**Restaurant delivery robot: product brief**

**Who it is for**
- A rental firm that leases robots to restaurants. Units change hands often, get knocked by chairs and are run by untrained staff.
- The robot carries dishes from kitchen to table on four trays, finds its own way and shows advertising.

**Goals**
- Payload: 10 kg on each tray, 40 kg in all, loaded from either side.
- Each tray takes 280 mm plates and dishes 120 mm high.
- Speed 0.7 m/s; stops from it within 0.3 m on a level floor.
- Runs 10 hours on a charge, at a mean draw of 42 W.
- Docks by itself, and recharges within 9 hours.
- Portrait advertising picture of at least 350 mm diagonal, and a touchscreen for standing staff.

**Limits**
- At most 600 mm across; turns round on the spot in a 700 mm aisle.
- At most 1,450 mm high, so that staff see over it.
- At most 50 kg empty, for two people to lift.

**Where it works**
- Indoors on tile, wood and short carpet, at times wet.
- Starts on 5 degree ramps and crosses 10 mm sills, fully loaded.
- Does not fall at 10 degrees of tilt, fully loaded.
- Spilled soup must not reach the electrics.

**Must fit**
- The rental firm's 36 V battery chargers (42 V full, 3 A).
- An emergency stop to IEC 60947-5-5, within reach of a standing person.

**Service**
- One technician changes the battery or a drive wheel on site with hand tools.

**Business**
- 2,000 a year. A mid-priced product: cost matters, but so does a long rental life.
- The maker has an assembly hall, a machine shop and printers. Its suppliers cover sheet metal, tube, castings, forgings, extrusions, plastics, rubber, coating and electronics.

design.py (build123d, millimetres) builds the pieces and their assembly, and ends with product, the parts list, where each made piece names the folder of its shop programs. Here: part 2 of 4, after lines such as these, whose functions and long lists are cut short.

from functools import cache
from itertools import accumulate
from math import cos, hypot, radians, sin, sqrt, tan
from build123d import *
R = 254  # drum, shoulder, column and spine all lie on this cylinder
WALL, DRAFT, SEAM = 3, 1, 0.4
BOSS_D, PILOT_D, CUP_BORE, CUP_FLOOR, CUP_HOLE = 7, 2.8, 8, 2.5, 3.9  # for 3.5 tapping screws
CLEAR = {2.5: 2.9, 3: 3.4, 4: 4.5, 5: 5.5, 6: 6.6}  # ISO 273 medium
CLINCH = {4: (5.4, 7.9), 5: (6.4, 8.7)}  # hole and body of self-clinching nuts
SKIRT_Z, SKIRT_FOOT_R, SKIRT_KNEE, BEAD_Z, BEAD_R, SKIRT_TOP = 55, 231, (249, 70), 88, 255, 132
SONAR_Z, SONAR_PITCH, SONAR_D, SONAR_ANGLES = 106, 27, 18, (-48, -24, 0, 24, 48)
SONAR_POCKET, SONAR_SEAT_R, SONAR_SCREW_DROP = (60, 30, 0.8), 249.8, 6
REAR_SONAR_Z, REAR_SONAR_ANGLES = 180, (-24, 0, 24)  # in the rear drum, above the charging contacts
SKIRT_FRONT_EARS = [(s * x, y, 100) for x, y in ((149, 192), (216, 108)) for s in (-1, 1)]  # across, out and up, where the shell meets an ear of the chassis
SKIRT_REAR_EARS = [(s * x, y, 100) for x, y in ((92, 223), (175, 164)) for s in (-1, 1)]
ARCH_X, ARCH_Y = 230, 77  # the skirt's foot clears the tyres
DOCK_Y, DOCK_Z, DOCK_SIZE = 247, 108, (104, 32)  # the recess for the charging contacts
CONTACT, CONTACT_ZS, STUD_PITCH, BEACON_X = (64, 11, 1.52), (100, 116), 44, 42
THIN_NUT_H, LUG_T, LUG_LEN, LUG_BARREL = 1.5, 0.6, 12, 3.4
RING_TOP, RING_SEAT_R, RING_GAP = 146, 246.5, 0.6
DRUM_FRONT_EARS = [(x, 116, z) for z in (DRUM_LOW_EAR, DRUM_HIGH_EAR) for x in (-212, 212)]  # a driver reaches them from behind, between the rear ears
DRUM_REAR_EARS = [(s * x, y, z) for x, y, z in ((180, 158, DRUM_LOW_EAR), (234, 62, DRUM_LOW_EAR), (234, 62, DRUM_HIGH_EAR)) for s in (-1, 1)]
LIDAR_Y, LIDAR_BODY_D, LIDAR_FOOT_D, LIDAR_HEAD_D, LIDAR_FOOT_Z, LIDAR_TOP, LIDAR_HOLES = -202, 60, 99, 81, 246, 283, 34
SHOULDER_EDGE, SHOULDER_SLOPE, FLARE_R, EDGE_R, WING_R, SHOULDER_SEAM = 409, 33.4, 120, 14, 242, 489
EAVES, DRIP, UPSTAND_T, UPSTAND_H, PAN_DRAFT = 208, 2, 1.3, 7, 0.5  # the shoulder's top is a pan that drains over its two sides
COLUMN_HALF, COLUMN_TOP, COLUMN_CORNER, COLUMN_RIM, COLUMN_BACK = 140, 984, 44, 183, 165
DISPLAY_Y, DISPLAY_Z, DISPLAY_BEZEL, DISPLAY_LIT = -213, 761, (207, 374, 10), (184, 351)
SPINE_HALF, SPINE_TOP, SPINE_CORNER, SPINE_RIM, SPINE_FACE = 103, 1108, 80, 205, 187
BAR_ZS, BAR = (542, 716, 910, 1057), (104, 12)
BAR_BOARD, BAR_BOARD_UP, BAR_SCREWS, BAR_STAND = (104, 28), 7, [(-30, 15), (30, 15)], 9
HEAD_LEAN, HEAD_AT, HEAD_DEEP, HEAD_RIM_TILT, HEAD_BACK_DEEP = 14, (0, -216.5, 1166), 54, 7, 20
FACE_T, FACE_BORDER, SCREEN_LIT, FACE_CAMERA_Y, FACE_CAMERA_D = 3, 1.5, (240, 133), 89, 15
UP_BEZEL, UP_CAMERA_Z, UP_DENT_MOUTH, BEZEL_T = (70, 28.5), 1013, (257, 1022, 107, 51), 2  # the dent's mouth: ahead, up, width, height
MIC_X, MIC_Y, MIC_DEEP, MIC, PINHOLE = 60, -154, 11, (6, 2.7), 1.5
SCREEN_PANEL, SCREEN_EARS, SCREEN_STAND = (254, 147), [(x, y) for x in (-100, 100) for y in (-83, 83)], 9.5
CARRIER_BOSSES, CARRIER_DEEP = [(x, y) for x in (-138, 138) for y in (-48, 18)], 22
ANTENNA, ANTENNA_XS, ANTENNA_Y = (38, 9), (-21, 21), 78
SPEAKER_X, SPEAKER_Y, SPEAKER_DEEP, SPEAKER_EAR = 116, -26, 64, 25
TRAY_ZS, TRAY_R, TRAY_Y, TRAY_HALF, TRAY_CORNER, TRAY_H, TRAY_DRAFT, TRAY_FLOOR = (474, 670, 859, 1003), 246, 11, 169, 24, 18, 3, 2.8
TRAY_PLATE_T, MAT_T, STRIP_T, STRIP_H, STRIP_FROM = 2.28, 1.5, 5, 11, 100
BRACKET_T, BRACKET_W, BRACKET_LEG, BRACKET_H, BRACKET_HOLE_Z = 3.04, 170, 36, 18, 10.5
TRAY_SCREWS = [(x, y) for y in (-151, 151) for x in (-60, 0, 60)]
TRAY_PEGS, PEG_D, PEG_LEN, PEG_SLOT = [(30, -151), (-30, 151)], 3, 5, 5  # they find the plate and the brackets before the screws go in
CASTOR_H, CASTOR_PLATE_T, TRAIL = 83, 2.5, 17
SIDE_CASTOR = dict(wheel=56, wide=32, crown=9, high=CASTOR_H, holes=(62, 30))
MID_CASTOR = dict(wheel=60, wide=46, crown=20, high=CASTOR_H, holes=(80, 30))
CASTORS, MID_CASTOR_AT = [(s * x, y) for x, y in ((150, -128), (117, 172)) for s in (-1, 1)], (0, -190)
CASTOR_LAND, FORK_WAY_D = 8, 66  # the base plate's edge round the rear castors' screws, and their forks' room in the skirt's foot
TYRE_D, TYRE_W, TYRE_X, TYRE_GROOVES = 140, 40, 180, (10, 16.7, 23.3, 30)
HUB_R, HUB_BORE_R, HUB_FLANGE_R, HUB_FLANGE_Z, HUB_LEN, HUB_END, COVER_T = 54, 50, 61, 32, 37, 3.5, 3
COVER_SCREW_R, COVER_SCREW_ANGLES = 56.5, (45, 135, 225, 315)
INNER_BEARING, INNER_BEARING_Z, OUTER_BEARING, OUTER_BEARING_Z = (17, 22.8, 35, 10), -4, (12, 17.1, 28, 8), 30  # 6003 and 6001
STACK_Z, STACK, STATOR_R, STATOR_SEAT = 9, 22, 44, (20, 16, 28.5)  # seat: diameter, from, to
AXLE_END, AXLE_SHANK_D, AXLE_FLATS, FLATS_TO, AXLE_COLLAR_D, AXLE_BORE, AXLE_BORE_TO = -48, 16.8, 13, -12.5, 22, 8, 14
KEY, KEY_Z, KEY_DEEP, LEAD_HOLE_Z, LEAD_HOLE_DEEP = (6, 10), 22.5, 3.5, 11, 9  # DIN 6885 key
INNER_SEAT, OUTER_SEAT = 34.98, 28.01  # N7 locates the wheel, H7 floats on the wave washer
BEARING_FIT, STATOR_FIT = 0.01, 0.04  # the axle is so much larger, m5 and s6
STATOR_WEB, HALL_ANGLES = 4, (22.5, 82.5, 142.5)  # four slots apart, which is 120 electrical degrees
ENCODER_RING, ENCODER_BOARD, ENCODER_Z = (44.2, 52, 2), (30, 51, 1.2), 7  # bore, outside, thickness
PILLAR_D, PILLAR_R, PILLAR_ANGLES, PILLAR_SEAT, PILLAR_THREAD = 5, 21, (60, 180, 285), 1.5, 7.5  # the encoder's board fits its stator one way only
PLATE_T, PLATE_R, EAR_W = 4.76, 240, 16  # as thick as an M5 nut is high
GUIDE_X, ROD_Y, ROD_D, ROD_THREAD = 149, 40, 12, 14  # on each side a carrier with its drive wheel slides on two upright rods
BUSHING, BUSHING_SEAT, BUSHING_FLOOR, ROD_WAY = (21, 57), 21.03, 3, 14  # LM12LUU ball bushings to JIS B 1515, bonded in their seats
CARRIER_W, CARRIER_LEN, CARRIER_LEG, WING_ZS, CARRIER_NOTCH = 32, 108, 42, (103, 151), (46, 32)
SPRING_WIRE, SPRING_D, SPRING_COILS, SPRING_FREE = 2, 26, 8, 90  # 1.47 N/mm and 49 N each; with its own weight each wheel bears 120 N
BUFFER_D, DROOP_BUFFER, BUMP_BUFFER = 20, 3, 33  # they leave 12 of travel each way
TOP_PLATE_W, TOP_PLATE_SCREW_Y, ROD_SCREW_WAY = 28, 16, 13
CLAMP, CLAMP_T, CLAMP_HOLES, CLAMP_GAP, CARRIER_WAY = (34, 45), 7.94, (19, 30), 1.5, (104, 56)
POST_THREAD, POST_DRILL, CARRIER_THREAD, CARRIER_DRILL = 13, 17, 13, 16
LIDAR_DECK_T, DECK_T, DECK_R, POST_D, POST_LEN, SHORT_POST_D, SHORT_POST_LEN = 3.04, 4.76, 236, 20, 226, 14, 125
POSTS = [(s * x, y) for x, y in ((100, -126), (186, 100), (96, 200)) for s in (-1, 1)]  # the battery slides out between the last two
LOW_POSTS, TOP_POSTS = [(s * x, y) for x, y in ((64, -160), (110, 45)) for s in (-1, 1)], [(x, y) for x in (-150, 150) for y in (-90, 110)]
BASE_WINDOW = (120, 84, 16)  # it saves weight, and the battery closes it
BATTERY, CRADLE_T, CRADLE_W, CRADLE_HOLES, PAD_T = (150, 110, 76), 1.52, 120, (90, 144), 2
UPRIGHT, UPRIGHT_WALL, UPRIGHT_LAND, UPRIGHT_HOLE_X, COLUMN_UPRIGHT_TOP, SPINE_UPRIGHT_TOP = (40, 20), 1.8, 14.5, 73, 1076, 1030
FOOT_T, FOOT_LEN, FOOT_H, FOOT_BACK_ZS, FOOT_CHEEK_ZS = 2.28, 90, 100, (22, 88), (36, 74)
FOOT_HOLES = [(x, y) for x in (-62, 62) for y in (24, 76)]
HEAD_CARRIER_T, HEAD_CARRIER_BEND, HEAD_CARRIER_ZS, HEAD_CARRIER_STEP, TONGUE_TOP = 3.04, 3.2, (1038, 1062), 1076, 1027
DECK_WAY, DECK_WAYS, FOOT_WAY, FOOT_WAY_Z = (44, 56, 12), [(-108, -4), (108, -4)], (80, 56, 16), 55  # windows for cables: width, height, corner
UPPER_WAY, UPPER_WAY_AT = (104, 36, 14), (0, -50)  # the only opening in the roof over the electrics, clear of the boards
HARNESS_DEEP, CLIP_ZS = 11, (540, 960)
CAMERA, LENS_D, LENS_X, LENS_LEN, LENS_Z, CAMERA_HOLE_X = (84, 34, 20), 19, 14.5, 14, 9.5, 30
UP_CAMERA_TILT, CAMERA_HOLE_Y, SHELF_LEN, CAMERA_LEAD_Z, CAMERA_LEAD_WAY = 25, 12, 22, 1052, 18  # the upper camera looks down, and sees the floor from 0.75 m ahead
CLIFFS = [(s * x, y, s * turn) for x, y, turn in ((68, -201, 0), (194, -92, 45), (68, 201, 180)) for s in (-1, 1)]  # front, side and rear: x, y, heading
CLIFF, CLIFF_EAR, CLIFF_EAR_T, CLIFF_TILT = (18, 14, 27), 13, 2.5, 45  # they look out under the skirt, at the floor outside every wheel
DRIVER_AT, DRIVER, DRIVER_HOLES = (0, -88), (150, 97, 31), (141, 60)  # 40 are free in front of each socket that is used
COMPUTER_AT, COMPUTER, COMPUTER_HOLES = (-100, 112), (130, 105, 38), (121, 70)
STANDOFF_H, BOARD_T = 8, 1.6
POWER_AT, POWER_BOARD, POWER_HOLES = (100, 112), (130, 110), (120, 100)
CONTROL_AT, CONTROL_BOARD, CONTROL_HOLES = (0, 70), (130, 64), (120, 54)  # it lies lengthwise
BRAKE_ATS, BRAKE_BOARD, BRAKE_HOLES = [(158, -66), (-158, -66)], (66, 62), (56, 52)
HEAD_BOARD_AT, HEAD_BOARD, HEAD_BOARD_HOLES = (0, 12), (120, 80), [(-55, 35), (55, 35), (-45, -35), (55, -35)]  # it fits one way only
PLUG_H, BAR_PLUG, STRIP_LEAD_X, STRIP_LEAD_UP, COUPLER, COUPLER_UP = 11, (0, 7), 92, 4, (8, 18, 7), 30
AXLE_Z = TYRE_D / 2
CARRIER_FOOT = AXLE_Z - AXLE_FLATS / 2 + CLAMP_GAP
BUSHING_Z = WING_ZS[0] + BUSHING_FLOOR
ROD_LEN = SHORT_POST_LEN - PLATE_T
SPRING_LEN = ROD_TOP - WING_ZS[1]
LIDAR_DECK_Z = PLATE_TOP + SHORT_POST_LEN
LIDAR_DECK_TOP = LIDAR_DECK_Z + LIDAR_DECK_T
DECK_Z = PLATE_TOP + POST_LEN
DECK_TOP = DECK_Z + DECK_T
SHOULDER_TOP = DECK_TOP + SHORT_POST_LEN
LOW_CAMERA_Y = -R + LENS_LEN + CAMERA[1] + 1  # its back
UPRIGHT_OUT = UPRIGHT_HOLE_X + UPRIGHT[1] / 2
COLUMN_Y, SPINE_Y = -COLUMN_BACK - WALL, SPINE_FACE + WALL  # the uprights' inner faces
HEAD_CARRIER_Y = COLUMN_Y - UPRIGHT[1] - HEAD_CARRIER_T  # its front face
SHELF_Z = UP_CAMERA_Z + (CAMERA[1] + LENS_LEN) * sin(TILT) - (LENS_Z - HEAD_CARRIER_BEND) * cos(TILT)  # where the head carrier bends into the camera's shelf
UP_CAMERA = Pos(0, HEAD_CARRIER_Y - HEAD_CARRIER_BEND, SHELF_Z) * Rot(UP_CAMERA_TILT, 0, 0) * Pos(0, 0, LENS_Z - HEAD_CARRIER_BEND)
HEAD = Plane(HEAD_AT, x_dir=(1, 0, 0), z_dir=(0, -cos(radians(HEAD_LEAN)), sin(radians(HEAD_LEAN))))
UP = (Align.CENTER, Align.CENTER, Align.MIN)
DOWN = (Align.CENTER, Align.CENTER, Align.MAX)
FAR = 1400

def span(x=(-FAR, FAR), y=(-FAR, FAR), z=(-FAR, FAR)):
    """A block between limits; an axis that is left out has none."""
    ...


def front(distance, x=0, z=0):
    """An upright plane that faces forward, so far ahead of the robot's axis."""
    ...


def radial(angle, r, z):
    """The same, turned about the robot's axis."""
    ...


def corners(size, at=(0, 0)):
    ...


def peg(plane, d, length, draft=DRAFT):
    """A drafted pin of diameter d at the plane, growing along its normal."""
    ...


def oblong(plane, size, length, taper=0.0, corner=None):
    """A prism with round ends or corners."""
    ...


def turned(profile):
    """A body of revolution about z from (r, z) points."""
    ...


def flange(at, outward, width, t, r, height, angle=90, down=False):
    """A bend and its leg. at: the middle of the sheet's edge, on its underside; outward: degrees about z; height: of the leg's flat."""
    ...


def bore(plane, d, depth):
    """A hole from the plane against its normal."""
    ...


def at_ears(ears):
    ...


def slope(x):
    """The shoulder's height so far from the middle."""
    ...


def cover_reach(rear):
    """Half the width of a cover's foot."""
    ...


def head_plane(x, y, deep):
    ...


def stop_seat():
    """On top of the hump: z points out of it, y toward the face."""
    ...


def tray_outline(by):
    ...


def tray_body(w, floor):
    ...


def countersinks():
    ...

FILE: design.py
@cache
def make_tray():
    with BuildPart() as part:
        add(tray_body(0, 0))
        add(tray_body(WALL, TRAY_FLOOR), mode=Mode.SUBTRACT)
        fillet(part.faces().sort_by(Axis.Z)[-1].edges(), 1.2)
        add(countersinks(), mode=Mode.SUBTRACT)
        add([peg(Plane((x, y, 0)).reverse(), PEG_D, PEG_LEN, -3) for x, y in TRAY_PEGS])
    return part.part


def make_tray_plate():
    """Fingers pass under its rim, so both edges of that are broken."""
    with BuildPart() as part:
        with BuildSketch():
            add(tray_outline(5))
            Circle(5, mode=Mode.SUBTRACT)  # clears the scar of the tray's sprue
            with Locations(*TRAY_SCREWS):
                Circle(CLEAR[3] / 2, mode=Mode.SUBTRACT)
            near, far = map(Vector, TRAY_PEGS)
            with Locations(near):
                Circle(CLEAR[3] / 2, mode=Mode.SUBTRACT)
            with Locations(far):  # a slot along the line of the pegs takes up the tray's shrinkage
                SlotOverall(PEG_SLOT, CLEAR[3], Vector(1, 0).get_angle(far - near), mode=Mode.SUBTRACT)
        extrude(amount=TRAY_PLATE_T)
    return part.part


def make_tray_mat():
    with BuildPart() as part:
        with BuildSketch():
            add(tray_outline(WALL + 2.5))
        extrude(amount=MAT_T)
    return part.part


def make_tray_light_strip():
    with BuildPart() as part:
        with BuildSketch(Plane.XY.offset(-TRAY_PLATE_T)):
            add(tray_outline(1 - STRIP_T))
        extrude(amount=STRIP_H)
        fillet(part.edges().filter_by(Plane.XY), 3)
        add(tray_body(0, 0), mode=Mode.SUBTRACT)
        with BuildSketch():
            add(tray_outline(3))
        extrude(amount=STRIP_H, both=True, mode=Mode.SUBTRACT)
        add(span((STRIP_FROM, FAR)), mode=Mode.INTERSECT)
    return part.part


def make_light_ring():
    """One half of the ring: each half of the drum keeps its own when it comes off."""
    high = RING_TOP - SKIRT_TOP - RING_GAP
    with BuildPart() as part:
        add(turned([(RING_SEAT_R, 0), (R - 0.5, 0), (R + 0.7, 2), (R + 0.7, high - 2.4), (R - 0.5, high - 0.4), (RING_SEAT_R + 1.2, high - 1.4),
            (RING_SEAT_R, high - 2.6)]))
        add(span(y=(-FAR, -SEAM / 2)), mode=Mode.INTERSECT)
    return part.part


def pan_end(rear, by, half, level, taper):
    """One end of the shoulder's top, set in by so much and so far to each side, from a level up; it is notched round the uprights."""
    r, rim, face = (R, SPINE_RIM, SPINE_Y) if rear else (WING_R - 0.5, COLUMN_RIM, -COLUMN_Y)
    plane, high = Plane.XY.offset(level), WALL + UPSTAND_H
    with BuildPart() as part:
        with BuildSketch(plane):
            Circle(r - by)
        extrude(amount=high, taper=taper)
        with BuildSketch(plane):
            Rectangle(2 * half, 2 * (rim - SEAM - by))
        extrude(amount=high, taper=taper, mode=Mode.INTERSECT)
        with BuildSketch(plane):
            with Locations((0, face - 0.1 - by)):
                Rectangle(2 * (cover_reach(rear) - 2.2 * WALL + by), 60, align=(Align.CENTER, Align.MIN))
        extrude(amount=high, taper=-taper, mode=Mode.SUBTRACT)
        add(span(y=(0, FAR)), mode=Mode.INTERSECT)
    return Rot(0, 0, 0 if rear else 180) * part.part


def make_shoulder_top():
    """A pan whose rim stands inside the two covers, and runs out with the shoulder's slope at the eaves."""
    level = lambda x: slope(x) - SHOULDER_TOP - WALL
    with BuildPart() as part:
        add([pan_end(rear, 0, EAVES, 0, PAN_DRAFT) for rear in (False, True)])
        add([pan_end(rear, UPSTAND_T + 0.1, EAVES + 10, WALL, -PAN_DRAFT) for rear in (False, True)], mode=Mode.SUBTRACT)
        for s in (-1, 1):
            with BuildSketch(Plane.XZ):
                foot = EAVES - (WALL - level(EAVES)) / tan(radians(SHOULDER_SLOPE))
                Polygon((s * foot, WALL), (s * R, WALL), (s * R, level(foot - 20)), (s * (foot - 20), level(foot - 20)), align=None)
            extrude(amount=R, both=True, mode=Mode.SUBTRACT)
            with BuildSketch(Plane((s * (EAVES - DRIP / 2), 0, 0)).reverse()):
                Rectangle(DRIP, 2 * sqrt((WING_R - 2) ** 2 - EAVES**2))
            extrude(amount=DRIP, taper=5)
        add([bore(Plane((x, y, WALL)), CLEAR[6], WALL) for x, y in TOP_POSTS], mode=Mode.SUBTRACT)
    return part.part


def make_display_bezel():
    with BuildPart() as part:
        with BuildSketch():
            RectangleRounded(*DISPLAY_BEZEL)
            Rectangle(DISPLAY_LIT[0] + 0.6, DISPLAY_LIT[1] + 0.6, mode=Mode.SUBTRACT)
        extrude(amount=BEZEL_T)
    return part.part


def make_upper_camera_bezel():
    with BuildPart() as part:
        with BuildSketch():
            SlotOverall(*UP_BEZEL)
            with Locations((-LENS_X, 0), (LENS_X, 0)):
                Circle(LENS_D / 2 + 0.5, mode=Mode.SUBTRACT)
        extrude(amount=BEZEL_T)
    return part.part


# ---------------------------------------------------------------- chassis


def with_ears(deck, t, r, level, front_ears, rear_ears, ear_holes, radius=DECK_R):
    """The deck, notched, with ears bent up or down to the shells; ear_holes: their diameter in front and behind."""
    with BuildPart() as part:
        add(deck)
        for turn, ears, d in zip((Rot(0, 0, 0), Rot(0, 0, 180)), (front_ears, rear_ears), ear_holes):
            for x, y, z in ears:
                start, up = y - t - r, z - level
                root = min(start - 3, sqrt(max(radius**2 - (abs(x) + EAR_W / 2) ** 2, 0)))
                add(turn * span((x - EAR_W / 2 - t, x + EAR_W / 2 + t), (-FAR, -start + 2)), mode=Mode.SUBTRACT)
                ear = span((x - EAR_W / 2, x + EAR_W / 2), (-start, -root), (0, t)) + flange((x, -start, 0), -90, EAR_W, t, r, (up - t - r if up > 0 else -up - r) + 8,
                    down=up < 0)
                add(turn * (ear - bore(front(y, x, up), d, t)))
    return part.part


def holes(places, d):
    """Round holes in the sketch that is being drawn."""
    with BuildSketch() as sketch:
        with Locations(*places):
            Circle(d / 2)
    return sketch.sketch


def castor_holes():
    return [p for at in CASTORS for p in corners(SIDE_CASTOR["holes"], at)] + corners(MID_CASTOR["holes"], MID_CASTOR_AT)


def on_deck(place, points):
    return [tuple((place * Pos(x, y)).position)[:2] for x, y in points]


POWER, CONTROL, BRAKES = Pos(*POWER_AT), Pos(*CONTROL_AT) * Rot(0, 0, -90), [Pos(*at) for at in BRAKE_ATS]
RODS, TOP_PLATE_SCREWS = ([(s * GUIDE_X, t * y) for s in (1, -1) for t in (-1, 1)] for y in (ROD_Y, TOP_PLATE_SCREW_Y))
CLIFF_SEATS = [Pos(x, y, CASTOR_H) * Rot(0, 0, turn) for x, y, turn in CLIFFS]
CLIFF_SCREWS = [p for seat in CLIFF_SEATS for p in on_deck(seat, [(-CLIFF_EAR, 0), (CLIFF_EAR, 0)])]
LIDAR_SCREWS = corners((LIDAR_HOLES, LIDAR_HOLES), (0, LIDAR_Y))
BOX_SCREWS = corners(DRIVER_HOLES, DRIVER_AT) + corners(COMPUTER_HOLES, COMPUTER_AT)
DECK_STANDOFFS = [p for place, size in ((POWER, POWER_HOLES), (CONTROL, CONTROL_HOLES), *((b, BRAKE_HOLES) for b in BRAKES)) for p in on_deck(place, corners(size))]
FEET = [Pos(0, COLUMN_Y, DECK_TOP), Pos(0, SPINE_Y, DECK_TOP) * Rot(0, 0, 180)]
FOOT_SCREWS = [p for foot in FEET for p in on_deck(foot, FOOT_HOLES)]
CAMERA_SCREWS = [(x, LOW_CAMERA_Y - CAMERA_HOLE_Y) for x in (-CAMERA_HOLE_X, CAMERA_HOLE_X)]


def base_deck():
    with BuildPart() as part:
        with BuildSketch():
            Circle(PLATE_R)
            with Locations(*CASTORS[2:]):
                RectangleRounded(*(pitch + 2 * CASTOR_LAND for pitch in SIDE_CASTOR["holes"]), CASTOR_LAND)
            with Locations((-TYRE_X - 41, 0), (TYRE_X + 41, 0)):
                RectangleRounded(100, 2 * ARCH_Y, 6, mode=Mode.SUBTRACT)
            with Locations((-GUIDE_X, 0), (GUIDE_X, 0)):
                RectangleRounded(*CARRIER_WAY, 6, mode=Mode.SUBTRACT)
            RectangleRounded(*BASE_WINDOW, mode=Mode.SUBTRACT)
            add(holes(POSTS + LOW_POSTS + RODS, CLEAR[6]), mode=Mode.SUBTRACT)
            add(holes(corners(CRADLE_HOLES), CLEAR[5]), mode=Mode.SUBTRACT)
            add(holes(castor_holes(), 5), mode=Mode.SUBTRACT)
            add(holes(CLIFF_SCREWS, 3), mode=Mode.SUBTRACT)
        extrude(amount=PLATE_T)
    return part.part


def make_base_plate():
    """A hand reaches its rim and its windows from below, so their edges are broken."""
    return with_ears(base_deck(), PLATE_T, 5, CASTOR_H, SKIRT_FRONT_EARS, SKIRT_REAR_EARS, (4, 4), PLATE_R)


def make_lidar_deck():
    with BuildPart() as part:
        with BuildSketch():
            Circle(DECK_R)
            with Locations((0, 176 + 50)):
                Rectangle(400, 100, mode=Mode.SUBTRACT)
            add(holes(POSTS[:4], POST_D + 4), mode=Mode.SUBTRACT)
            add(holes(LOW_POSTS, CLEAR[6]), mode=Mode.SUBTRACT)
            add(holes(RODS, ROD_SCREW_WAY), mode=Mode.SUBTRACT)
            add(holes(TOP_PLATE_SCREWS, CLEAR[5]), mode=Mode.SUBTRACT)
            add(holes(LIDAR_SCREWS, CLEAR[3]), mode=Mode.SUBTRACT)
            add(holes(BOX_SCREWS, CLINCH[4][0]), mode=Mode.SUBTRACT)
            add(holes(DECK_STANDOFFS, 4.2), mode=Mode.SUBTRACT)
            with Locations(*DECK_WAYS):
                RectangleRounded(*DECK_WAY, mode=Mode.SUBTRACT)
        extrude(amount=LIDAR_DECK_T)
    return with_ears(part.part, LIDAR_DECK_T, 4, LIDAR_DECK_Z, DRUM_FRONT_EARS[:2], DRUM_REAR_EARS[:4], (CUP_HOLE, CLINCH[4][0]))


def make_upper_deck():
    with BuildPart() as part:
        with BuildSketch():
            Circle(DECK_R)
            with Locations((0, SPINE_Y + 10)):
                RectangleRounded(2 * UPRIGHT_OUT + 8, 62, 4)
            with Locations(UPPER_WAY_AT):
                RectangleRounded(*UPPER_WAY, mode=Mode.SUBTRACT)
            add(holes(POSTS + TOP_POSTS, CLEAR[6]), mode=Mode.SUBTRACT)
            add(holes(FOOT_SCREWS, CLEAR[5]), mode=Mode.SUBTRACT)
            add(holes(CAMERA_SCREWS, CLEAR[3]), mode=Mode.SUBTRACT)
        extrude(amount=DECK_T)
    return with_ears(part.part, DECK_T, 6, DECK_Z, DRUM_FRONT_EARS[2:], DRUM_REAR_EARS[4:], (CUP_HOLE, 4))


def post(d, length):
    """Tapped M6 at both ends."""
    with BuildPart() as part:
        Cylinder(d / 2, length, align=UP)
        chamfer(part.edges().filter_by(GeomType.CIRCLE), 0.5)
        end = turned([(0, 0), (3, 0), (3, POST_THREAD), (2.5, POST_THREAD), (2.5, POST_DRILL), (0, POST_DRILL + 0.9)])
        add([end, Pos(0, 0, length) * Rot(180, 0, 0) * end], mode=Mode.SUBTRACT)
    return part.part


def make_deck_post():
    return post(POST_D, POST_LEN)


def make_short_post():
    return post(SHORT_POST_D, SHORT_POST_LEN)


def make_battery_cradle():
    length, width, high = BATTERY
    t, r, top = CRADLE_T, 2, BATTERY[2] + PAD_T
    with BuildPart() as part:
        with BuildSketch(Plane.XY.offset(top)):
            Rectangle(CRADLE_W, width + 1 - 2 * r)
            Rectangle(length + 1 - 2 * r, 40)
        extrude(amount=t)
        for s in (-1, 1):
            add(flange((0, s * (width / 2 + 0.5 - r), top), s * 90, CRADLE_W, t, r, top - 2 * r - t, down=True))
            add(flange((0, s * (width / 2 + 0.5 + t + r), 0), -s * 90, CRADLE_W, t, r, 1))
            add(span((-CRADLE_W / 2, CRADLE_W / 2), sorted((s * (width / 2 + 0.5 + t + r), s * (CRADLE_HOLES[1] / 2 + 9))), (0, t)))
            add(flange((s * (length / 2 + 0.5 - r), 0, top), 90 - s * 90, 40, t, r, 14, down=True))
        add([bore(Plane((x, y, t)), CLINCH[5][0], t) for x, y in corners(CRADLE_HOLES)], mode=Mode.SUBTRACT)
    return part.part


def make_battery_pad():
    with BuildPart() as part:
        with BuildSketch():
            RectangleRounded(CRADLE_W - 10, BATTERY[1] - 14, 6)
        extrude(amount=PAD_T + 1)  # squeezed by a third
    return part.part


def upright_section():
    """An extruded box with a solid land along one narrow side for the threads; the origin is the middle of the holes across it."""
    width, depth = UPRIGHT
    with BuildSketch() as section:
        with Locations(((depth - width) / 2, 0)):
            RectangleRounded(width, depth, 1)
        with Locations((depth / 2 - (UPRIGHT_LAND + width - UPRIGHT_WALL) / 2, 0)):
            RectangleRounded(width - UPRIGHT_LAND - UPRIGHT_WALL, depth - 2 * UPRIGHT_WALL, 1, mode=Mode.SUBTRACT)
    return section.sketch


def upright(top, across, along, plain=()):
    """M5 through the land: at some heights across the section, at others along it; plain holes across it."""
    half = UPRIGHT[1] / 2
    with BuildPart() as part:
        add(upright_section())
        extrude(amount=top - DECK_TOP)
        add([bore(front(half, 0, z), 5, 2 * half) for z in across] + [bore(front(half, 0, z), CLEAR[5], 2 * half) for z in plain], mode=Mode.SUBTRACT)
        add([bore(Plane((half, 0, z), z_dir=(1, 0, 0)), 5, UPRIGHT_LAND) for z in along], mode=Mode.SUBTRACT)
    return part.part

INNER_FACE_ZS = [*FOOT_BACK_ZS, *(z + BRACKET_HOLE_Z - DECK_TOP for z in TRAY_ZS)]


def make_column_upright():
    return upright(COLUMN_UPRIGHT_TOP, INNER_FACE_ZS, FOOT_CHEEK_ZS, [z - DECK_TOP for z in HEAD_CARRIER_ZS])


def make_spine_upright():
    return upright(SPINE_UPRIGHT_TOP, FOOT_CHEEK_ZS, INNER_FACE_ZS)


def make_foot_bracket():
    """Holds a pair of uprights on the deck: a back wall against their inner faces at y = 0, and a cheek on the outer side of each."""
    t, r, inner = FOOT_T, 2.5, UPRIGHT_OUT + 0.05
    with BuildPart() as part:
        add(span((-inner + r, inner - r), (t + r, FOOT_LEN), (0, t)))
        add(flange((0, t + r, 0), -90, 2 * (inner - r) - 1, t, r, FOOT_H - t - r))
        for s in (-1, 1):
            add(flange((s * (inner - r), (FOOT_LEN + 10) / 2, 0), 90 - s * 90, FOOT_LEN - 10, t, r, 8))
            with BuildSketch(Plane.YZ.offset(s * inner)):
                Polygon((FOOT_LEN, t + r), (FOOT_LEN, 20), (6, FOOT_H - 14), (-20, FOOT_H - 14), (-20, 12), (10, 12), (10, t + r), align=None)
            extrude(amount=s * t)
            add([bore(Plane((s * (inner + t), -10, z), z_dir=(s, 0, 0)), CLEAR[5], t) for z in FOOT_CHEEK_ZS], mode=Mode.SUBTRACT)
            add([bore(front(0, s * UPRIGHT_HOLE_X, z), CLEAR[5], t) for z in FOOT_BACK_ZS], mode=Mode.SUBTRACT)
        add(oblong(front(0, 0, FOOT_WAY_Z), FOOT_WAY[:2], -t, corner=FOOT_WAY[2]), mode=Mode.SUBTRACT)
        add([bore(Plane((x, y, t)), CLEAR[5], t) for x, y in FOOT_HOLES], mode=Mode.SUBTRACT)
    return part.part


def make_tray_bracket():
    """Its back is at y = 0, and the tray lies on z = 0."""
    t, r = BRACKET_T, 2.5
    with BuildPart() as part:
        with BuildSketch(Plane.XY.offset(-t)) as plan:
            with Locations((0, (BRACKET_LEG + t + r) / 2)):
                Rectangle(BRACKET_W, BRACKET_LEG - t - r)
            fillet(plan.vertices().group_by(Axis.Y)[-1], 6)
            for places, d in ((TRAY_SCREWS, 3), (TRAY_PEGS, CLEAR[3])):
                add(holes([(x, TRAY_Y + y + COLUMN_BACK) for x, y in places if y < 0], d), mode=Mode.SUBTRACT)
        extrude(amount=t)
        add(flange((0, t + r, -t), -90, BRACKET_W, t, r, BRACKET_H - r))
        add([bore(front(0, x, BRACKET_HOLE_Z), CLEAR[5], t) for x in (-UPRIGHT_HOLE_X, UPRIGHT_HOLE_X)], mode=Mode.SUBTRACT)
    return part.part


HEAD_CARRIER_SCREWS = [(x, z) for x in (-UPRIGHT_HOLE_X, UPRIGHT_HOLE_X) for z in HEAD_CARRIER_ZS]
SHELF_SCREWS = [Plane(UP_CAMERA * Pos(x, -CAMERA_HOLE_Y, -LENS_Z - HEAD_CARRIER_T)).reverse() for x in (-CAMERA_HOLE_X, CAMERA_HOLE_X)]
HEAD_STANDOFFS = [(HEAD_BOARD_AT[0] - x, HEAD_BOARD_AT[1] + y) for x, y in HEAD_BOARD_HOLES]  # the board faces backward


def make_head_carrier():
    """A Z: upright on the column's tubes, a step forward, then a plate parallel to the face; the camera's shelf slopes from its foot. Drawn from the step's underside."""
    t, r, width, lean = HEAD_CARRIER_T, HEAD_CARRIER_BEND, 2 * UPRIGHT_OUT + 4, radians(HEAD_LEAN)
    plate = Pos(0, 0, -HEAD_CARRIER_STEP) * HEAD.offset(-CARRIER_DEEP).location
    root = HEAD_AT[1] + (HEAD_CARRIER_STEP + t + r - HEAD_AT[2]) * tan(lean) + (CARRIER_DEEP + t + r) / cos(lean)
    start = (plate.inverse() * Pos(0, root, t + r)).position.Y
    with BuildPart() as part:
        add(span((-width / 2, width / 2), (root, HEAD_CARRIER_Y - r), (0, t)))
        add(flange((0, HEAD_CARRIER_Y - r, 0), 90, width, t, r, HEAD_CARRIER_STEP - SHELF_Z - r, down=True))
        add(Pos(0, HEAD_CARRIER_Y + t, SHELF_Z - HEAD_CARRIER_STEP) * Rot(90, 0, 0) * flange((0, 0, 0), -90, CAMERA[0], t, r, SHELF_LEN, 90 - UP_CAMERA_TILT))
        add([Pos(0, 0, -HEAD_CARRIER_STEP) * bore(p, CLEAR[3], t) for p in SHELF_SCREWS], mode=Mode.SUBTRACT)
        add(flange((0, root, 0), -90, width, t, r, 5, 90 + HEAD_LEAN))
        with BuildSketch(Plane(plate)) as plan:
            right = [(width / 2, start), (width / 2, start + 9), (147, -56), (147, 28), (84, 28), (62, 56)]
            Polygon(*right, *[(-x, y) for x, y in right[::-1]], align=None)
            fillet(plan.vertices().filter_by(lambda v: abs(v.X) > 140), 5)
            add(holes(CARRIER_BOSSES, CUP_HOLE), mode=Mode.SUBTRACT)
            add(holes(HEAD_STANDOFFS, 4.2), mode=Mode.SUBTRACT)
            with Locations((-100, -12), (100, -12)):
                RectangleRounded(36, 44, 8, mode=Mode.SUBTRACT)
        extrude(amount=-t)
        for places, d in ((HEAD_CARRIER_SCREWS, CLINCH[5][0]), ([(0, CAMERA_LEAD_Z)], CAMERA_LEAD_WAY)):
            add([bore(front(-HEAD_CARRIER_Y, x, z - HEAD_CARRIER_STEP), d, t) for x, z in places], mode=Mode.SUBTRACT)
    return part.part


def make_charging_contact():
    with BuildPart() as part:
        with BuildSketch():
            SlotOverall(*CONTACT[:2])
            add(holes([(-STUD_PITCH / 2, 0), (STUD_PITCH / 2, 0)], 3), mode=Mode.SUBTRACT)
        extrude(amount=CONTACT[2])
    return part.part


# ---------------------------------------------------------------- suspension and hub motor


def make_wheel_carrier():
    """A wing with two seats for the ball bushings, and a leg with the axle's groove; x = 0 is its middle, y and z are the robot's."""
    (low, top), (notch, deep), groove, seat = WING_ZS, CARRIER_NOTCH, AXLE_SHANK_D / 2 + 0.05, BUSHING_SEAT / 2
    thread = turned([(0, 0), (2.5, 0), (2.5, CARRIER_THREAD), (2.1, CARRIER_THREAD), (2.1, CARRIER_DRILL), (0, CARRIER_DRILL + 0.75)])
    socket = turned([(0, low), (ROD_WAY / 2, low), (ROD_WAY / 2, BUSHING_Z), (seat, BUSHING_Z), (seat, top - 0.4), (seat + 0.4, top), (0, top)])
    with BuildPart() as part:
        with BuildSketch(Plane.YZ):
            right = [(groove, AXLE_Z + AXLE_FLATS / 2), (groove, CARRIER_FOOT), (CARRIER_LEG / 2, CARRIER_FOOT), (CARRIER_LEG / 2, low), (CARRIER_LEN / 2, low),
                (CARRIER_LEN / 2, top), (notch / 2, top), (notch / 2, top - deep)]
            Polygon(*right, *[(-y, z) for y, z in right[::-1]], align=None)
        extrude(amount=CARRIER_W / 2, both=True)
        add([Pos(0, y) * socket for y in (-ROD_Y, ROD_Y)], mode=Mode.SUBTRACT)
        add([Pos(x, y, CARRIER_FOOT) * thread for x, y in corners(CLAMP_HOLES)], mode=Mode.SUBTRACT)
    return part.part


def make_top_plate():
    """It joins the two rods and holds their springs down; the lidar deck is screwed to it."""
    with BuildPart() as part:
        with BuildSketch():
            SlotCenterToCenter(2 * ROD_Y, TOP_PLATE_W, rotation=90)
            add(holes([(0, -ROD_Y), (0, ROD_Y)], CLEAR[6]), mode=Mode.SUBTRACT)
            add(holes([(0, -TOP_PLATE_SCREW_Y), (0, TOP_PLATE_SCREW_Y)], 5), mode=Mode.SUBTRACT)
        extrude(amount=PLATE_T)
    return part.part


def make_wheel_spring():
    return ring(SPRING_D - 2 * SPRING_WIRE, SPRING_D, SPRING_LEN)


def make_axle_clamp():
    with BuildPart() as part:
        with BuildSketch():
            RectangleRounded(*CLAMP, 4)
            add(holes(corners(CLAMP_HOLES), 5.8), mode=Mode.SUBTRACT)  # ISO 273 coarse
        extrude(amount=CLAMP_T)
    return part.part


def ring(bore_d, d, length, z=0):
    with BuildPart() as part:
        with BuildSketch(Plane.XY.offset(z)):
            Circle(d / 2)
            Circle(bore_d / 2, mode=Mode.SUBTRACT)
        extrude(amount=length)
    return part.part


AXLE_SEATS = INNER_BEARING[0] + BEARING_FIT, STATOR_SEAT[0] + STATOR_FIT, OUTER_BEARING[0] + BEARING_FIT
LEAD_HOLE = Plane((AXLE_COLLAR_D / 2, 0, LEAD_HOLE_Z), x_dir=(0, 1, 0), z_dir=(1, 0, 0))


def axle_profile():
    """(r, z) from the clamped end outward."""
    (inner, d, outer), (_, start, end) = AXLE_SEATS, STATOR_SEAT
    shank, inner, outer, collar_z, tip = AXLE_SHANK_D / 2, inner / 2, outer / 2, INNER_BEARING_Z + INNER_BEARING[3], OUTER_BEARING_Z + OUTER_BEARING[3]
    return [(shank - 0.6, AXLE_END), (shank, AXLE_END + 0.6), (shank, INNER_BEARING_Z - 1.5), (inner, INNER_BEARING_Z - 1), (inner, collar_z),
        (AXLE_COLLAR_D / 2, collar_z), (AXLE_COLLAR_D / 2, start),
        (d / 2, start), (d / 2, end - 0.5), (d / 2 - 0.5, end), (8, end), (8, OUTER_BEARING_Z), (outer, OUTER_BEARING_Z), (outer, tip - 0.5), (outer - 0.5, tip)]


def make_axle():
    profile = axle_profile()
    with BuildPart() as part:
        add(turned([(AXLE_BORE / 2, AXLE_END), *profile, (0, profile[-1][1]), (0, AXLE_BORE_TO + 1.45), (AXLE_BORE / 2, AXLE_BORE_TO)]))
        add([span(y=y, z=(-FAR, FLATS_TO)) for y in ((-FAR, -AXLE_FLATS / 2), (AXLE_FLATS / 2, FAR))], mode=Mode.SUBTRACT)
        add(oblong(Plane((STATOR_SEAT[0] / 2 - KEY_DEEP, 0, KEY_Z), x_dir=(0, 0, 1), z_dir=(1, 0, 0)), KEY[::-1], 6), mode=Mode.SUBTRACT)
        add(bore(LEAD_HOLE.offset(1), AXLE_BORE, LEAD_HOLE_DEEP + 1), mode=Mode.SUBTRACT)
    return part.part


def flange_root():
    return [(HUB_R, HUB_FLANGE_Z - 0.8), (HUB_R + 0.8, HUB_FLANGE_Z)]


def hub_profile():
    """(r, z) of the finished drum; the faces that stay as cast have their draft. The bearing's boss centres the encoder ring."""
    seat, lip, spigot = INNER_SEAT / 2, INNER_BEARING_Z - 2.5, ENCODER_RING[0] / 2 - 0.08
    top = INNER_BEARING_Z + INNER_BEARING[3]
    return [(14, lip), (21, lip), (21.5, -1), (22.5, 0), (HUB_R - 2.8, 0), (HUB_R - 0.8, 2), *flange_root(), (HUB_FLANGE_R - 0.2, HUB_FLANGE_Z), (HUB_FLANGE_R, HUB_LEN),
        (HUB_BORE_R + 0.5, HUB_LEN), (HUB_BORE_R, HUB_LEN - 0.5), (HUB_BORE_R, STACK_Z), (HUB_BORE_R - 1, STACK_Z), (HUB_BORE_R - 1.3, HUB_END + 1),
        (HUB_BORE_R - 2.3, HUB_END),
        (spigot, HUB_END), (spigot - 0.04, top - 0.5), (spigot - 0.5, top), (seat + 0.5, top), (seat, top - 0.5), (seat, INNER_BEARING_Z), (14, INNER_BEARING_Z)]


COVER_SCREWS = [(COVER_SCREW_R * cos(radians(a)), COVER_SCREW_R * sin(radians(a))) for a in COVER_SCREW_ANGLES]


def make_hub_drum():
    with BuildPart() as part:
        add(turned(hub_profile()))
        add([bore(Plane((x, y, HUB_LEN)), 4, HUB_LEN - HUB_FLANGE_Z) for x, y in COVER_SCREWS], mode=Mode.SUBTRACT)
    return part.part


def cover_profile():
    seat, face, floor, spigot = OUTER_SEAT / 2, HUB_LEN + COVER_T, OUTER_BEARING_Z + OUTER_BEARING[3] + 1, HUB_BORE_R - 0.02
    return [(0, floor + 3), (17, floor + 3), (19.5, face), (HUB_FLANGE_R - 0.2, face), (HUB_FLANGE_R, HUB_LEN), (spigot, HUB_LEN), (spigot, HUB_LEN - 2),
        (spigot - 0.5, HUB_LEN - 2.5), (spigot - 3, HUB_LEN - 2.5),
        (spigot - 5.5, HUB_LEN), (19, HUB_LEN), (18, HUB_LEN - 1), (17.6, OUTER_BEARING_Z), (seat + 0.5, OUTER_BEARING_Z), (seat, OUTER_BEARING_Z + 0.5), (seat, floor),
        (10, floor), (9.5, floor + 0.6), (0, floor + 0.6)]


def make_hub_cover():
    with BuildPart() as part:
        add(turned(cover_profile()))
        add([bore(Plane((x, y, HUB_LEN + COVER_T)), CLEAR[4], COVER_T) for x, y in COVER_SCREWS], mode=Mode.SUBTRACT)
    return part.part


def tyre_bore():
    return [(HUB_R - 0.8, 0), (HUB_R - 0.8, 2), *flange_root(), (HUB_FLANGE_R + 0.3, HUB_FLANGE_Z), (HUB_FLANGE_R + 0.6, TYRE_W)]


def make_tyre():
    with BuildPart() as part:
        add(turned([(TYRE_D / 2, 0), *tyre_bore(), (TYRE_D / 2, TYRE_W)]))
        fillet(part.edges().filter_by(GeomType.CIRCLE).filter_by(lambda e: e.radius > TYRE_D / 2 - 0.1), 5)
        add([turned([(TYRE_D / 2 + 0.5, z - 1.1), (TYRE_D / 2 - 1.5, z - 0.6), (TYRE_D / 2 - 1.5, z + 0.6), (TYRE_D / 2 + 0.5, z + 1.1)]) for z in TYRE_GROOVES],
            mode=Mode.SUBTRACT)
    return part.part


# ---------------------------------------------------------------- boards


def board(size, places, d=3.2):
    with BuildPart() as part:
        with BuildSketch():
            RectangleRounded(*size[:2], 2)
            add(holes(places, d), mode=Mode.SUBTRACT)
        extrude(amount=BOARD_T)
    return part.part


def make_power_board():
    return board(POWER_BOARD, corners(POWER_HOLES))


def make_control_board():
    return board(CONTROL_BOARD, corners(CONTROL_HOLES))


def make_brake_board():
    return board(BRAKE_BOARD, corners(BRAKE_HOLES))


def make_light_bar_board():
    return board(BAR_BOARD, [(x, up - BAR_BOARD_UP) for x, up in BAR_SCREWS], CUP_HOLE)




PILLARS = [(PILLAR_R * cos(radians(a)), PILLAR_R * sin(radians(a))) for a in PILLAR_ANGLES]
PILLAR_TOP, WEB_TOP = STATOR_SEAT[1] + PILLAR_SEAT, STATOR_SEAT[1] + STATOR_WEB


def make_stator():
    """Outer-rotor stator: 24 wound teeth on a dished hub with a keyway and three seats for the encoder; its Hall sensors lie in slots and face the magnets."""
    d, start, end = STATOR_SEAT
    with BuildPart() as part:
        add(turned([(d / 2, start), (26, start), (26, STACK_Z), (30, STACK_Z), (30, STACK_Z + STACK), (26, STACK_Z + STACK), (26, WEB_TOP), (16, WEB_TOP), (16, end),
            (d / 2, end)]))
        with Locations((0, 0, STACK_Z + STACK / 2)):
            with PolarLocations(35.2, 24):
                Box(11, 6.6, STACK + 7)
        with BuildSketch(Plane.XY.offset(STACK_Z)):
            Circle(STATOR_R)
            Circle(STATOR_R - 3.6, mode=Mode.SUBTRACT)
            with PolarLocations(STATOR_R - 2, 24, 7.5):
                Rectangle(6, 2, mode=Mode.SUBTRACT)
        extrude(amount=STACK)
        add([Rot(0, 0, a) * span((STATOR_R - 2, STATOR_R - 0.3), (-2, 2), (STACK_Z - 2, STACK_Z + 4)) for a in HALL_ANGLES])
        add(span((0, d / 2 + 2.8), (-KEY[0] / 2, KEY[0] / 2)), mode=Mode.SUBTRACT)
        add([bore(Plane((x, y, z)), hole, STATOR_WEB) for x, y in PILLARS for z, hole in ((PILLAR_TOP, PILLAR_D + 0.1), (WEB_TOP, CLEAR[2.5]))], mode=Mode.SUBTRACT)
    return part.part


def make_magnet_ring():
    with BuildPart() as part:
        with BuildSketch(Plane.XY.offset(STACK_Z)):
            Circle(HUB_BORE_R - 0.03)
            Circle(STATOR_R + 0.5, mode=Mode.SUBTRACT)
            with PolarLocations(STATOR_R + 1, 20):
                Rectangle(4, 1.5, mode=Mode.SUBTRACT)
        extrude(amount=STACK)
    return part.part


def make_encoder_ring():
    """It only counts, so it may lie at any angle to the magnets."""
    return ring(*ENCODER_RING, HUB_END)


def make_encoder_head():
    """The read head on a ring board, with three tapped pillars that stand in the stator's seats."""
    foot = ENCODER_Z + ENCODER_BOARD[2]
    with BuildPart() as part:
        add(ring(*ENCODER_BOARD, ENCODER_Z))
        with Locations(*[(x, y, foot) for x, y in PILLARS]):
            Cylinder(PILLAR_D / 2, PILLAR_TOP - foot, align=UP)
        add([bore(Plane((x, y, PILLAR_TOP)), 2.5, PILLAR_THREAD) for x, y in PILLARS], mode=Mode.SUBTRACT)
        with Locations((-24, 0, ENCODER_Z)):
            Box(2.6, 5, 0.9, align=DOWN)
    return part.part


def race(r, width, half):
    return [(r, width / 2 - half), (r - 0.7, width / 2 - half), (r - 0.7, width / 2 + half), (r, width / 2 + half)]


def inner_ring(size):
    bore_d, d, _, width = size
    return turned([(bore_d / 2, 0), (d / 2, 0), *race(d / 2, width, 1.5), (d / 2, width), (bore_d / 2, width)])


def outer_ring(size):
    """With its balls and rubber seals."""
    _, inner, d, width = size
    return turned([(inner / 2 + 0.03, 0.3), (d / 2 - 2.6, 0.3), (d / 2 - 2.6, 0), (d / 2, 0), (d / 2, width), (d / 2 - 2.6, width), (d / 2 - 2.6, width - 0.3),
        (inner / 2 + 0.03, width - 0.3), *race(inner / 2 + 0.03, width, 1.48)[::-1]])


def make_key():
    return oblong(Plane((STATOR_SEAT[0] / 2 - KEY_DEEP, 0, KEY_Z), x_dir=(0, 0, 1), z_dir=(1, 0, 0)), KEY[::-1], KEY[0])


def castor_plate(size):
    """The mounting face is z = 0."""
    with BuildPart() as part:
        with BuildSketch():
            RectangleRounded(size["holes"][0] + 14, size["holes"][1] + 14, 7)
            add(holes(corners(size["holes"]), CLEAR[5]), mode=Mode.SUBTRACT)
        extrude(amount=-CASTOR_PLATE_T)
        add(turned([(0, -CASTOR_PLATE_T), (19, -CASTOR_PLATE_T), (19, -7.5), (6, -7.5), (6, -12), (9, -12), (9, -14), (0, -14)]))
    return part.part


def castor_hub(size):
    return Pos(0, TRAIL, size["wheel"] / 2 - size["high"])


def castor_fork(size):
    axle, half = castor_hub(size).position.Z, size["wide"] / 2 + 1
    with BuildPart() as part:
        with BuildSketch(Plane.YZ):
            with BuildLine():
                Polyline((TRAIL - 8, axle - 3), (-13, -20), (-13, -14), (17, -14), (TRAIL + 8.5, axle))
                ThreePointArc((TRAIL + 8.5, axle), (TRAIL, axle - 8.5), (TRAIL - 8, axle - 3))
            make_face()
            add(holes([(TRAIL, axle)], 8), mode=Mode.SUBTRACT)
        extrude(amount=half + 2.5, both=True)
        add(span((-half, half)), mode=Mode.SUBTRACT)
        add(turned([(6.1, -7.6), (20, -7.6), (half + 4, -12), (half + 4, -18), (half, -18), (half, -15), (9.1, -15), (9.1, -11.9), (6.1, -11.9)]))
    return part.part


def castor_axle(size):
    """With a nut on each end."""
    half = size["wide"] / 2 + 3.5
    with BuildPart() as part:
        Cylinder(4, 2 * half + 9, rotation=(0, 90, 0))
        for s in (-1, 1):
            with BuildSketch(Plane((s * half, 0, 0), z_dir=(s, 0, 0))):
                RegularPolygon(6.5, 6)
            extrude(amount=4)
    return part.part


def castor_wheel(size):
    with BuildPart() as part:
        Cylinder(size["wheel"] / 2, size["wide"], rotation=(0, 90, 0))
        fillet(part.edges().filter_by(GeomType.CIRCLE), size["crown"])
        Cylinder(7, size["wide"] + 1.6, rotation=(0, 90, 0))
        Cylinder(4.05, 80, rotation=(0, 90, 0), mode=Mode.SUBTRACT)
    return part.part


def make_guide_rod():
    """Ground to g6, and tapped M6 at both ends."""
    with BuildPart() as part:
        Cylinder(ROD_D / 2 - 0.005, ROD_LEN, align=UP)
        chamfer(part.edges().filter_by(GeomType.CIRCLE), 0.4)
        add([bore(Plane((0, 0, z)), 6, ROD_THREAD) for z in (ROD_THREAD, ROD_LEN)], mode=Mode.SUBTRACT)
    return part.part


def make_ball_bushing():
    with BuildPart() as part:
        add(ring(ROD_D + 0.03, *BUSHING))
        chamfer(part.edges().filter_by(GeomType.CIRCLE), 0.4)
    return part.part


def buffer(length):
    """A rubber tube that grips its rod."""
    return ring(ROD_D - 0.2, BUFFER_D, length)


def lens(plane, d, length):
    """A barrel from the plane outward, with a rim round a domed glass."""
    r = d / 2
    return plane.location * turned([(0, -0.5), (r, -0.5), (r, length), (r - 1.5, length), (r - 3, length - 2), (0.45 * r, length - 2), (0.3 * r, length - 1),
        (0, length - 0.6)])


def make_depth_camera():
    """Its back is y = 0, its lenses are at z = 0; two M3 holes below."""
    width, deep, high = CAMERA
    with BuildPart() as part:
        add(oblong(front(0, 0, high / 2 - LENS_Z), (width, high), deep, corner=5))
        add([lens(front(deep, x), LENS_D, LENS_LEN) for x in (-LENS_X, LENS_X)])
        add([bore(Plane((x, -CAMERA_HOLE_Y, -LENS_Z)).reverse(), 3, 7.5) for x in (-CAMERA_HOLE_X, CAMERA_HOLE_X)], mode=Mode.SUBTRACT)
    return part.part


def make_sonar():
    """Its face, which lies on the skirt's flat, is z = 0."""
    with BuildPart() as part:
        add(oblong(Plane.XY, (48, 22), -14, corner=4))
        add([lens(Plane((x, 0, 0)), SONAR_D, 4) for x in (-SONAR_PITCH / 2, SONAR_PITCH / 2)])
        add(bore(Plane((0, -SONAR_SCREW_DROP, 0)), 2.5, 7), mode=Mode.SUBTRACT)
    return part.part


def make_cliff_sensor():
    """It hangs from z = 0, and its two eyes look down and toward -y."""
    (width, deep, high), tilt = CLIFF, radians(CLIFF_TILT)
    brow, chin = Vector(0, -deep / 2, 9 * tan(tilt) - high), Vector(0, 9 - deep / 2, -high)
    with BuildPart() as part:
        with BuildSketch():
            SlotOverall(2 * CLIFF_EAR + 8, 8)
            add(holes([(-CLIFF_EAR, 0), (CLIFF_EAR, 0)], CLEAR[3]), mode=Mode.SUBTRACT)
        extrude(amount=-CLIFF_EAR_T)
        with BuildSketch(Plane.YZ):
            Polygon((deep / 2, 0), (-deep / 2, 0), (brow.Y, brow.Z), (chin.Y, chin.Z), (deep / 2, -high), align=None)
        extrude(amount=width / 2, both=True)
        add([lens(Plane((brow + chin) / 2 + (x, 0, 0), z_dir=(0, -sin(tilt), -cos(tilt))), 7, 2.5) for x in (-4, 4)])
    return part.part


def make_lidar():
    foot, top = LIDAR_FOOT_Z - LIDAR_DECK_TOP, LIDAR_TOP - LIDAR_DECK_TOP
    body, flange_r, head = LIDAR_BODY_D / 2, LIDAR_FOOT_D / 2, LIDAR_HEAD_D / 2
    with BuildPart() as part:
        add(turned([(0, 0), (body, 0), (body, foot), (flange_r, foot), (flange_r, foot + 5), (flange_r - 2, foot + 7), (head + 2, foot + 7), (head, foot + 9),
            (head, top - 2), (head - 2, top), (0, top)]))
        add([bore(Plane((x, y, 0)).reverse(), 3, 8) for x, y in corners((LIDAR_HOLES, LIDAR_HOLES))], mode=Mode.SUBTRACT)
    return part.part


def screen(panel, lit, ears, glass):
    """An open-frame panel whose ears lie on the shell's bosses, and whose bonded glass fills the bezel; z = 0 is the shell's outer face."""
    back = -WALL - SCREEN_STAND
    with BuildPart() as part:
        add(span((-panel[0] / 2, panel[0] / 2), (-panel[1] / 2, panel[1] / 2), (back - 1.5, -WALL - 0.3)))
        add(span((-lit[0] / 2, lit[0] / 2), (-lit[1] / 2, lit[1] / 2), (back, glass)))
        with BuildSketch(Plane.XY.offset(back)):
            with Locations(*ears):
                RectangleRounded(24, 12, 3) if abs(ears[0][0]) > lit[0] / 2 else RectangleRounded(12, 24, 3)
            Rectangle(*[2 * max(abs(e[k]) for e in ears) + 11 for k in (0, 1)], mode=Mode.INTERSECT)
            add(holes(ears, CUP_HOLE), mode=Mode.SUBTRACT)
        extrude(amount=-1.5)
    return part.part


def make_face_camera():
    with BuildPart() as part:
        add(oblong(Plane.XY.offset(-WALL), (32, 20), -8, corner=3))
        add(lens(Plane.XY.offset(-WALL), FACE_CAMERA_D, WALL + FACE_T))
    return part.part


def cased(size, hole_size):
    """An electronic unit with a flange at each end, cooling ribs and a row of sockets."""
    length, width, high = size
    with BuildPart() as part:
        with BuildSketch():
            RectangleRounded(length, width, 3)
            add(holes(corners(hole_size), CLEAR[4]), mode=Mode.SUBTRACT)
        extrude(amount=2.5)
        Box(length - 22, width, high, align=UP)
        with Locations((0, 0, high)):
            with GridLocations(9, 0, int((length - 30) / 9), 1):
                Box(5, width, 6, align=DOWN, mode=Mode.SUBTRACT)
        with Locations((0, 0, 12)):
            with GridLocations(24, width, 4, 2):
                Box(16, 8, 10, mode=Mode.SUBTRACT)
            with GridLocations(length - 22, 20, 2, 3):
                Box(8, 14, 10, mode=Mode.SUBTRACT)
    return part.part


def make_head_computer():
    with BuildPart() as part:
        add(board(HEAD_BOARD, HEAD_BOARD_HOLES))
        with Locations((0, 4, BOARD_T)):
            Box(40, 40, 11, align=UP)
        with Locations((0, 0, BOARD_T)):
            with Locations(*[(x, -32) for x in (-33, -11, 11, 33)], (-50, 5), (50, 5)):
                Box(16, 15, 9, align=UP)
    return part.part


def make_battery():
    with BuildPart() as part:
        Box(*BATTERY, align=UP)
        fillet(part.edges(), 4)
    return part.part


def make_speaker():
    with BuildPart() as part:
        with BuildSketch():
            SlotOverall(2 * SPEAKER_EAR + 10, 10, rotation=90)
            Circle(19)
            add(holes([(0, -SPEAKER_EAR), (0, SPEAKER_EAR)], CUP_HOLE), mode=Mode.SUBTRACT)
        extrude(amount=2)
        add(turned([(0, 2), (17, 2), (11, 9), (11, 16), (0, 16)]))
    return part.part


def make_stop_button():
    """Panel face at z = 0: mushroom head above, contact block below."""
    with BuildPart() as part:
        add(turned([(0, -36), (10.5, -36), (10.5, -12), (11, -12), (11, 0), (14.5, 0), (14.5, 6), (10, 8), (10, 13), (19, 13), (20, 16), (18, 21), (10, 24), (0, 24.5)]))
        add(span((-1.4, 1.4), (0, 12.6), (-2.5, 0)))  # its key
    return part.part


def make_rocker_switch():
    with BuildPart() as part:
        Box(19, 12.7, 11, align=DOWN)
        Box(7.8, 4.8, 17.1, align=DOWN)
        Box(21, 15, 2, align=UP)
        with BuildSketch(Plane.XZ):
            Polygon((-10.2, -WALL - 0.1), (-9.4, -9), (9.4, -9), (10.2, -WALL - 0.1), align=None)  # the two catches
            Polygon((-8.3, 2), (8.3, 2), (8.3, 5), (-8.3, 3), align=None)
        extrude(amount=5, both=True)
    return part.part


def make_socket():
    return turned([(0, -13), (3.25, -13), (3.25, -8), (4, -8), (4, 0), (5, 0), (5, 2), (2.8, 2), (2.8, -7), (1, -7), (1, 0), (0, 0)])


def make_beacon_receiver():
    return turned([(0, -12), (7, -12), (7, -WALL), (4, -WALL), (4, 0), (0, 1)])


def make_microphone():
    with BuildPart() as part:
        Cylinder(MIC[0] / 2, MIC[1], align=UP)
    return part.part


def make_antenna():
    return oblong(Plane.XY, ANTENNA, 1, corner=1)


def socket_screw(d, length, head, socket):
    with BuildPart() as part:
        add(turned([(0, -length), (d / 2 - 0.4, -length), (d / 2, -length + 0.4), *head]))
        with BuildSketch(Plane.XY.offset(head[-1][1])):
            RegularPolygon(socket / 2, 6, major_radius=False)
        extrude(amount=-0.4 * d, mode=Mode.SUBTRACT)
    return part.part


@cache
def screw(name):
    """By its catalogue name."""
    kind, size = name.split()
    d, length = (float(v) for v in size.lstrip("M").split("x"))
    if kind == "ISO7380":
        r, k = {2.5: 4.7, 3: 5.7, 4: 7.6, 5: 9.5, 6: 10.5}[d] / 2, 0.55 * d
        return socket_screw(d, length, [(d / 2, 0), (r, 0), (r, 0.15 * k), (0.8 * r, 0.65 * k), (0.45 * r, k), (0, k)], {2.5: 1.5, 3: 2, 4: 2.5, 5: 3, 6: 4}[d])
    if kind == "ISO4762":
        return socket_screw(d, length, [(d / 2, 0), (0.85 * d, 0), (0.85 * d, 0.9 * d), (0.75 * d, d), (0, d)], 0.8 * d)
    if kind == "ISO10642":
        return socket_screw(d, length, [(d / 2, -0.62 * d), (1.12 * d, 0), (0, 0)], {3: 2, 5: 3}[d])
    with BuildPart() as part:
        add(turned([(0, -length), (0.35, -length), (d / 2, 2.8 - length), (d / 2, 0), (3.3, 0), (3.3, 1.7), (2.25, 2.9), (0, 2.9)]))
        with Locations((0, 0, 2.9)):
            Box(3.6, 0.9, 1.6, align=DOWN, mode=Mode.SUBTRACT)
            Box(0.9, 3.6, 1.6, align=DOWN, mode=Mode.SUBTRACT)
    return part.part


def nut(d, flats, high):
    with BuildPart() as part:
        with BuildSketch():
            RegularPolygon(flats / 2, 6, major_radius=False)
            Circle(d / 2, mode=Mode.SUBTRACT)
        extrude(amount=high)
    return part.part


def clinch_nut(d):
    hole, body = CLINCH[d]
    return turned([(d / 2, -0.9), (hole / 2, -0.9), (hole / 2, 0), (body / 2, 0), (body / 2, 2), (d / 2, 2)])


def make_lug():
    with BuildPart() as part:
        add(ring(3.2, 6, LUG_T))
        add(span((2, LUG_LEN), (-1.2, 1.2), (0, LUG_T)))
        add(bore(Plane((LUG_LEN, 0, LUG_BARREL / 2 + 0.1), z_dir=(1, 0, 0)), LUG_BARREL, 6))
    return part.part


def make_lead_bush():
    """Its flange stands on z = 0; the shank is squeezed in its hole."""
    shank, way = AXLE_BORE / 2 + 0.2, AXLE_BORE / 2 - 0.8
    return turned([(way, -7), (shank - 0.4, -7), (shank, -6.4), (shank, 0), (shank + 0.6, 0), (shank + 0.6, 1), (way, 1)])

def edging(window, t):
    """A U-strip round a window in sheet that lies on z = 0."""
    width, height, corner = window
    band = lambda by, z, length: oblong(Plane.XY.offset(z), (width + 2 * by, height + 2 * by), length, corner=corner + by)
    with BuildPart() as part:
        add([band(2.5, -1, 1), band(0, 0, t), band(2.5, t, 1)])
        add(band(-1, -1, t + 2), mode=Mode.SUBTRACT)
    return part.part


def make_harness_clip():
    with BuildPart() as part:
        Box(80, 12, HARNESS_DEEP + 5, align=UP)
        with Locations((0, 0, HARNESS_DEEP)):
            Box(75, 12, 5.4, mode=Mode.SUBTRACT)
    return part.part


def make_coupler():
    return oblong(Plane.XY, COUPLER[:2], COUPLER[2], corner=1)


def make_stud():
    with BuildPart() as part:
        Cylinder(1.5, 12, align=UP)
    return part.part


if __name__ == "__main__":
    REAR = Rot(0, 0, 180)
    SIDES = [Rot(0, 0, 0), REAR]  # the unit at +x is the robot's left one
    hubs = [side * Plane((TYRE_X, 0, AXLE_Z), x_dir=(0, 1, 0), z_dir=(1, 0, 0)).location for side in SIDES]
    guides = [Pos(s * GUIDE_X, 0, 0) for s in (1, -1)]
    castors, mid_castor = [Pos(x, y, CASTOR_H) for x, y in CASTORS], Pos(*MID_CASTOR_AT, CASTOR_H)
    head = HEAD.location
    trays = [Pos(0, TRAY_Y, z + TRAY_PLATE_T) for z in TRAY_ZS]
    brackets = [p for z in TRAY_ZS for p in (Pos(0, -COLUMN_BACK, z), Pos(0, SPINE_FACE, z) * REAR)]
    bracket_screws = [b * front(-BRACKET_T, x, BRACKET_HOLE_Z).reverse().location for b in brackets for x in (-UPRIGHT_HOLE_X, UPRIGHT_HOLE_X)]
    sonars = [radial(a, SONAR_SEAT_R, SONAR_Z).location for a in SONAR_ANGLES]
    sonars += [REAR * radial(a, SONAR_SEAT_R, REAR_SONAR_Z).location for a in REAR_SONAR_ANGLES]
    bars = [front(-SPINE_Y, 0, z).location for z in BAR_ZS]
    display = front(-DISPLAY_Y, 0, DISPLAY_Z).location
    contacts = [REAR * front(DOCK_Y, 0, z).location for z in CONTACT_ZS]
    studs = [c * Pos(x, 0, CONTACT[2]) * Rot(180, 0, 0) for c in contacts for x in (-STUD_PITCH / 2, STUD_PITCH / 2)]
    speakers = [head * head_plane(x, SPEAKER_Y, SPEAKER_DEEP - 2).location for x in (-SPEAKER_X, SPEAKER_X)]
    above = lambda places, z: [Pos(x, y, z) for x, y in places]
    below = lambda places, z: [Pos(x, y, z) * Rot(180, 0, 0) for x, y in places]
    behind = lambda place, places, deep: [place * Pos(x, y, -deep) * Rot(180, 0, 0) for x, y in places]
    copies = lambda piece, places: [place * piece for place in places]
    front_screws = lambda ears, t: [p.offset(-t).reverse().location for p in at_ears(ears)]
    rear_screws = lambda ears: [REAR * p.offset(CUP_FLOOR).location for p in at_ears(ears)]
    back_screws = [f * front(-FOOT_T, x, z).reverse().location for f in FEET for x in (-UPRIGHT_HOLE_X, UPRIGHT_HOLE_X) for z in FOOT_BACK_ZS]
    cheek_screws = [f * Plane((s * (UPRIGHT_OUT + 0.05 + FOOT_T), -10, z), z_dir=(s, 0, 0)).location for f in FEET for s in (-1, 1) for z in FOOT_CHEEK_ZS]
    stop = head * stop_seat().location
    tray = make_tray()
    TAPPING, LONG_TAPPING = "TAPPING 3.5x9.5", "TAPPING 3.5x13"

    assembly = Compound(children=[
        Pos(0, 0, CASTOR_H) * make_base_plate(),  # Base plate-1
        *copies(castor_plate(SIDE_CASTOR), castors),  # Castor plate
        *copies(castor_fork(SIDE_CASTOR), castors),  # Castor fork
        *copies(castor_axle(SIDE_CASTOR), [c * castor_hub(SIDE_CASTOR) for c in castors]),  # Castor axle
        *copies(castor_wheel(SIDE_CASTOR), [c * castor_hub(SIDE_CASTOR) for c in castors]),  # Castor wheel
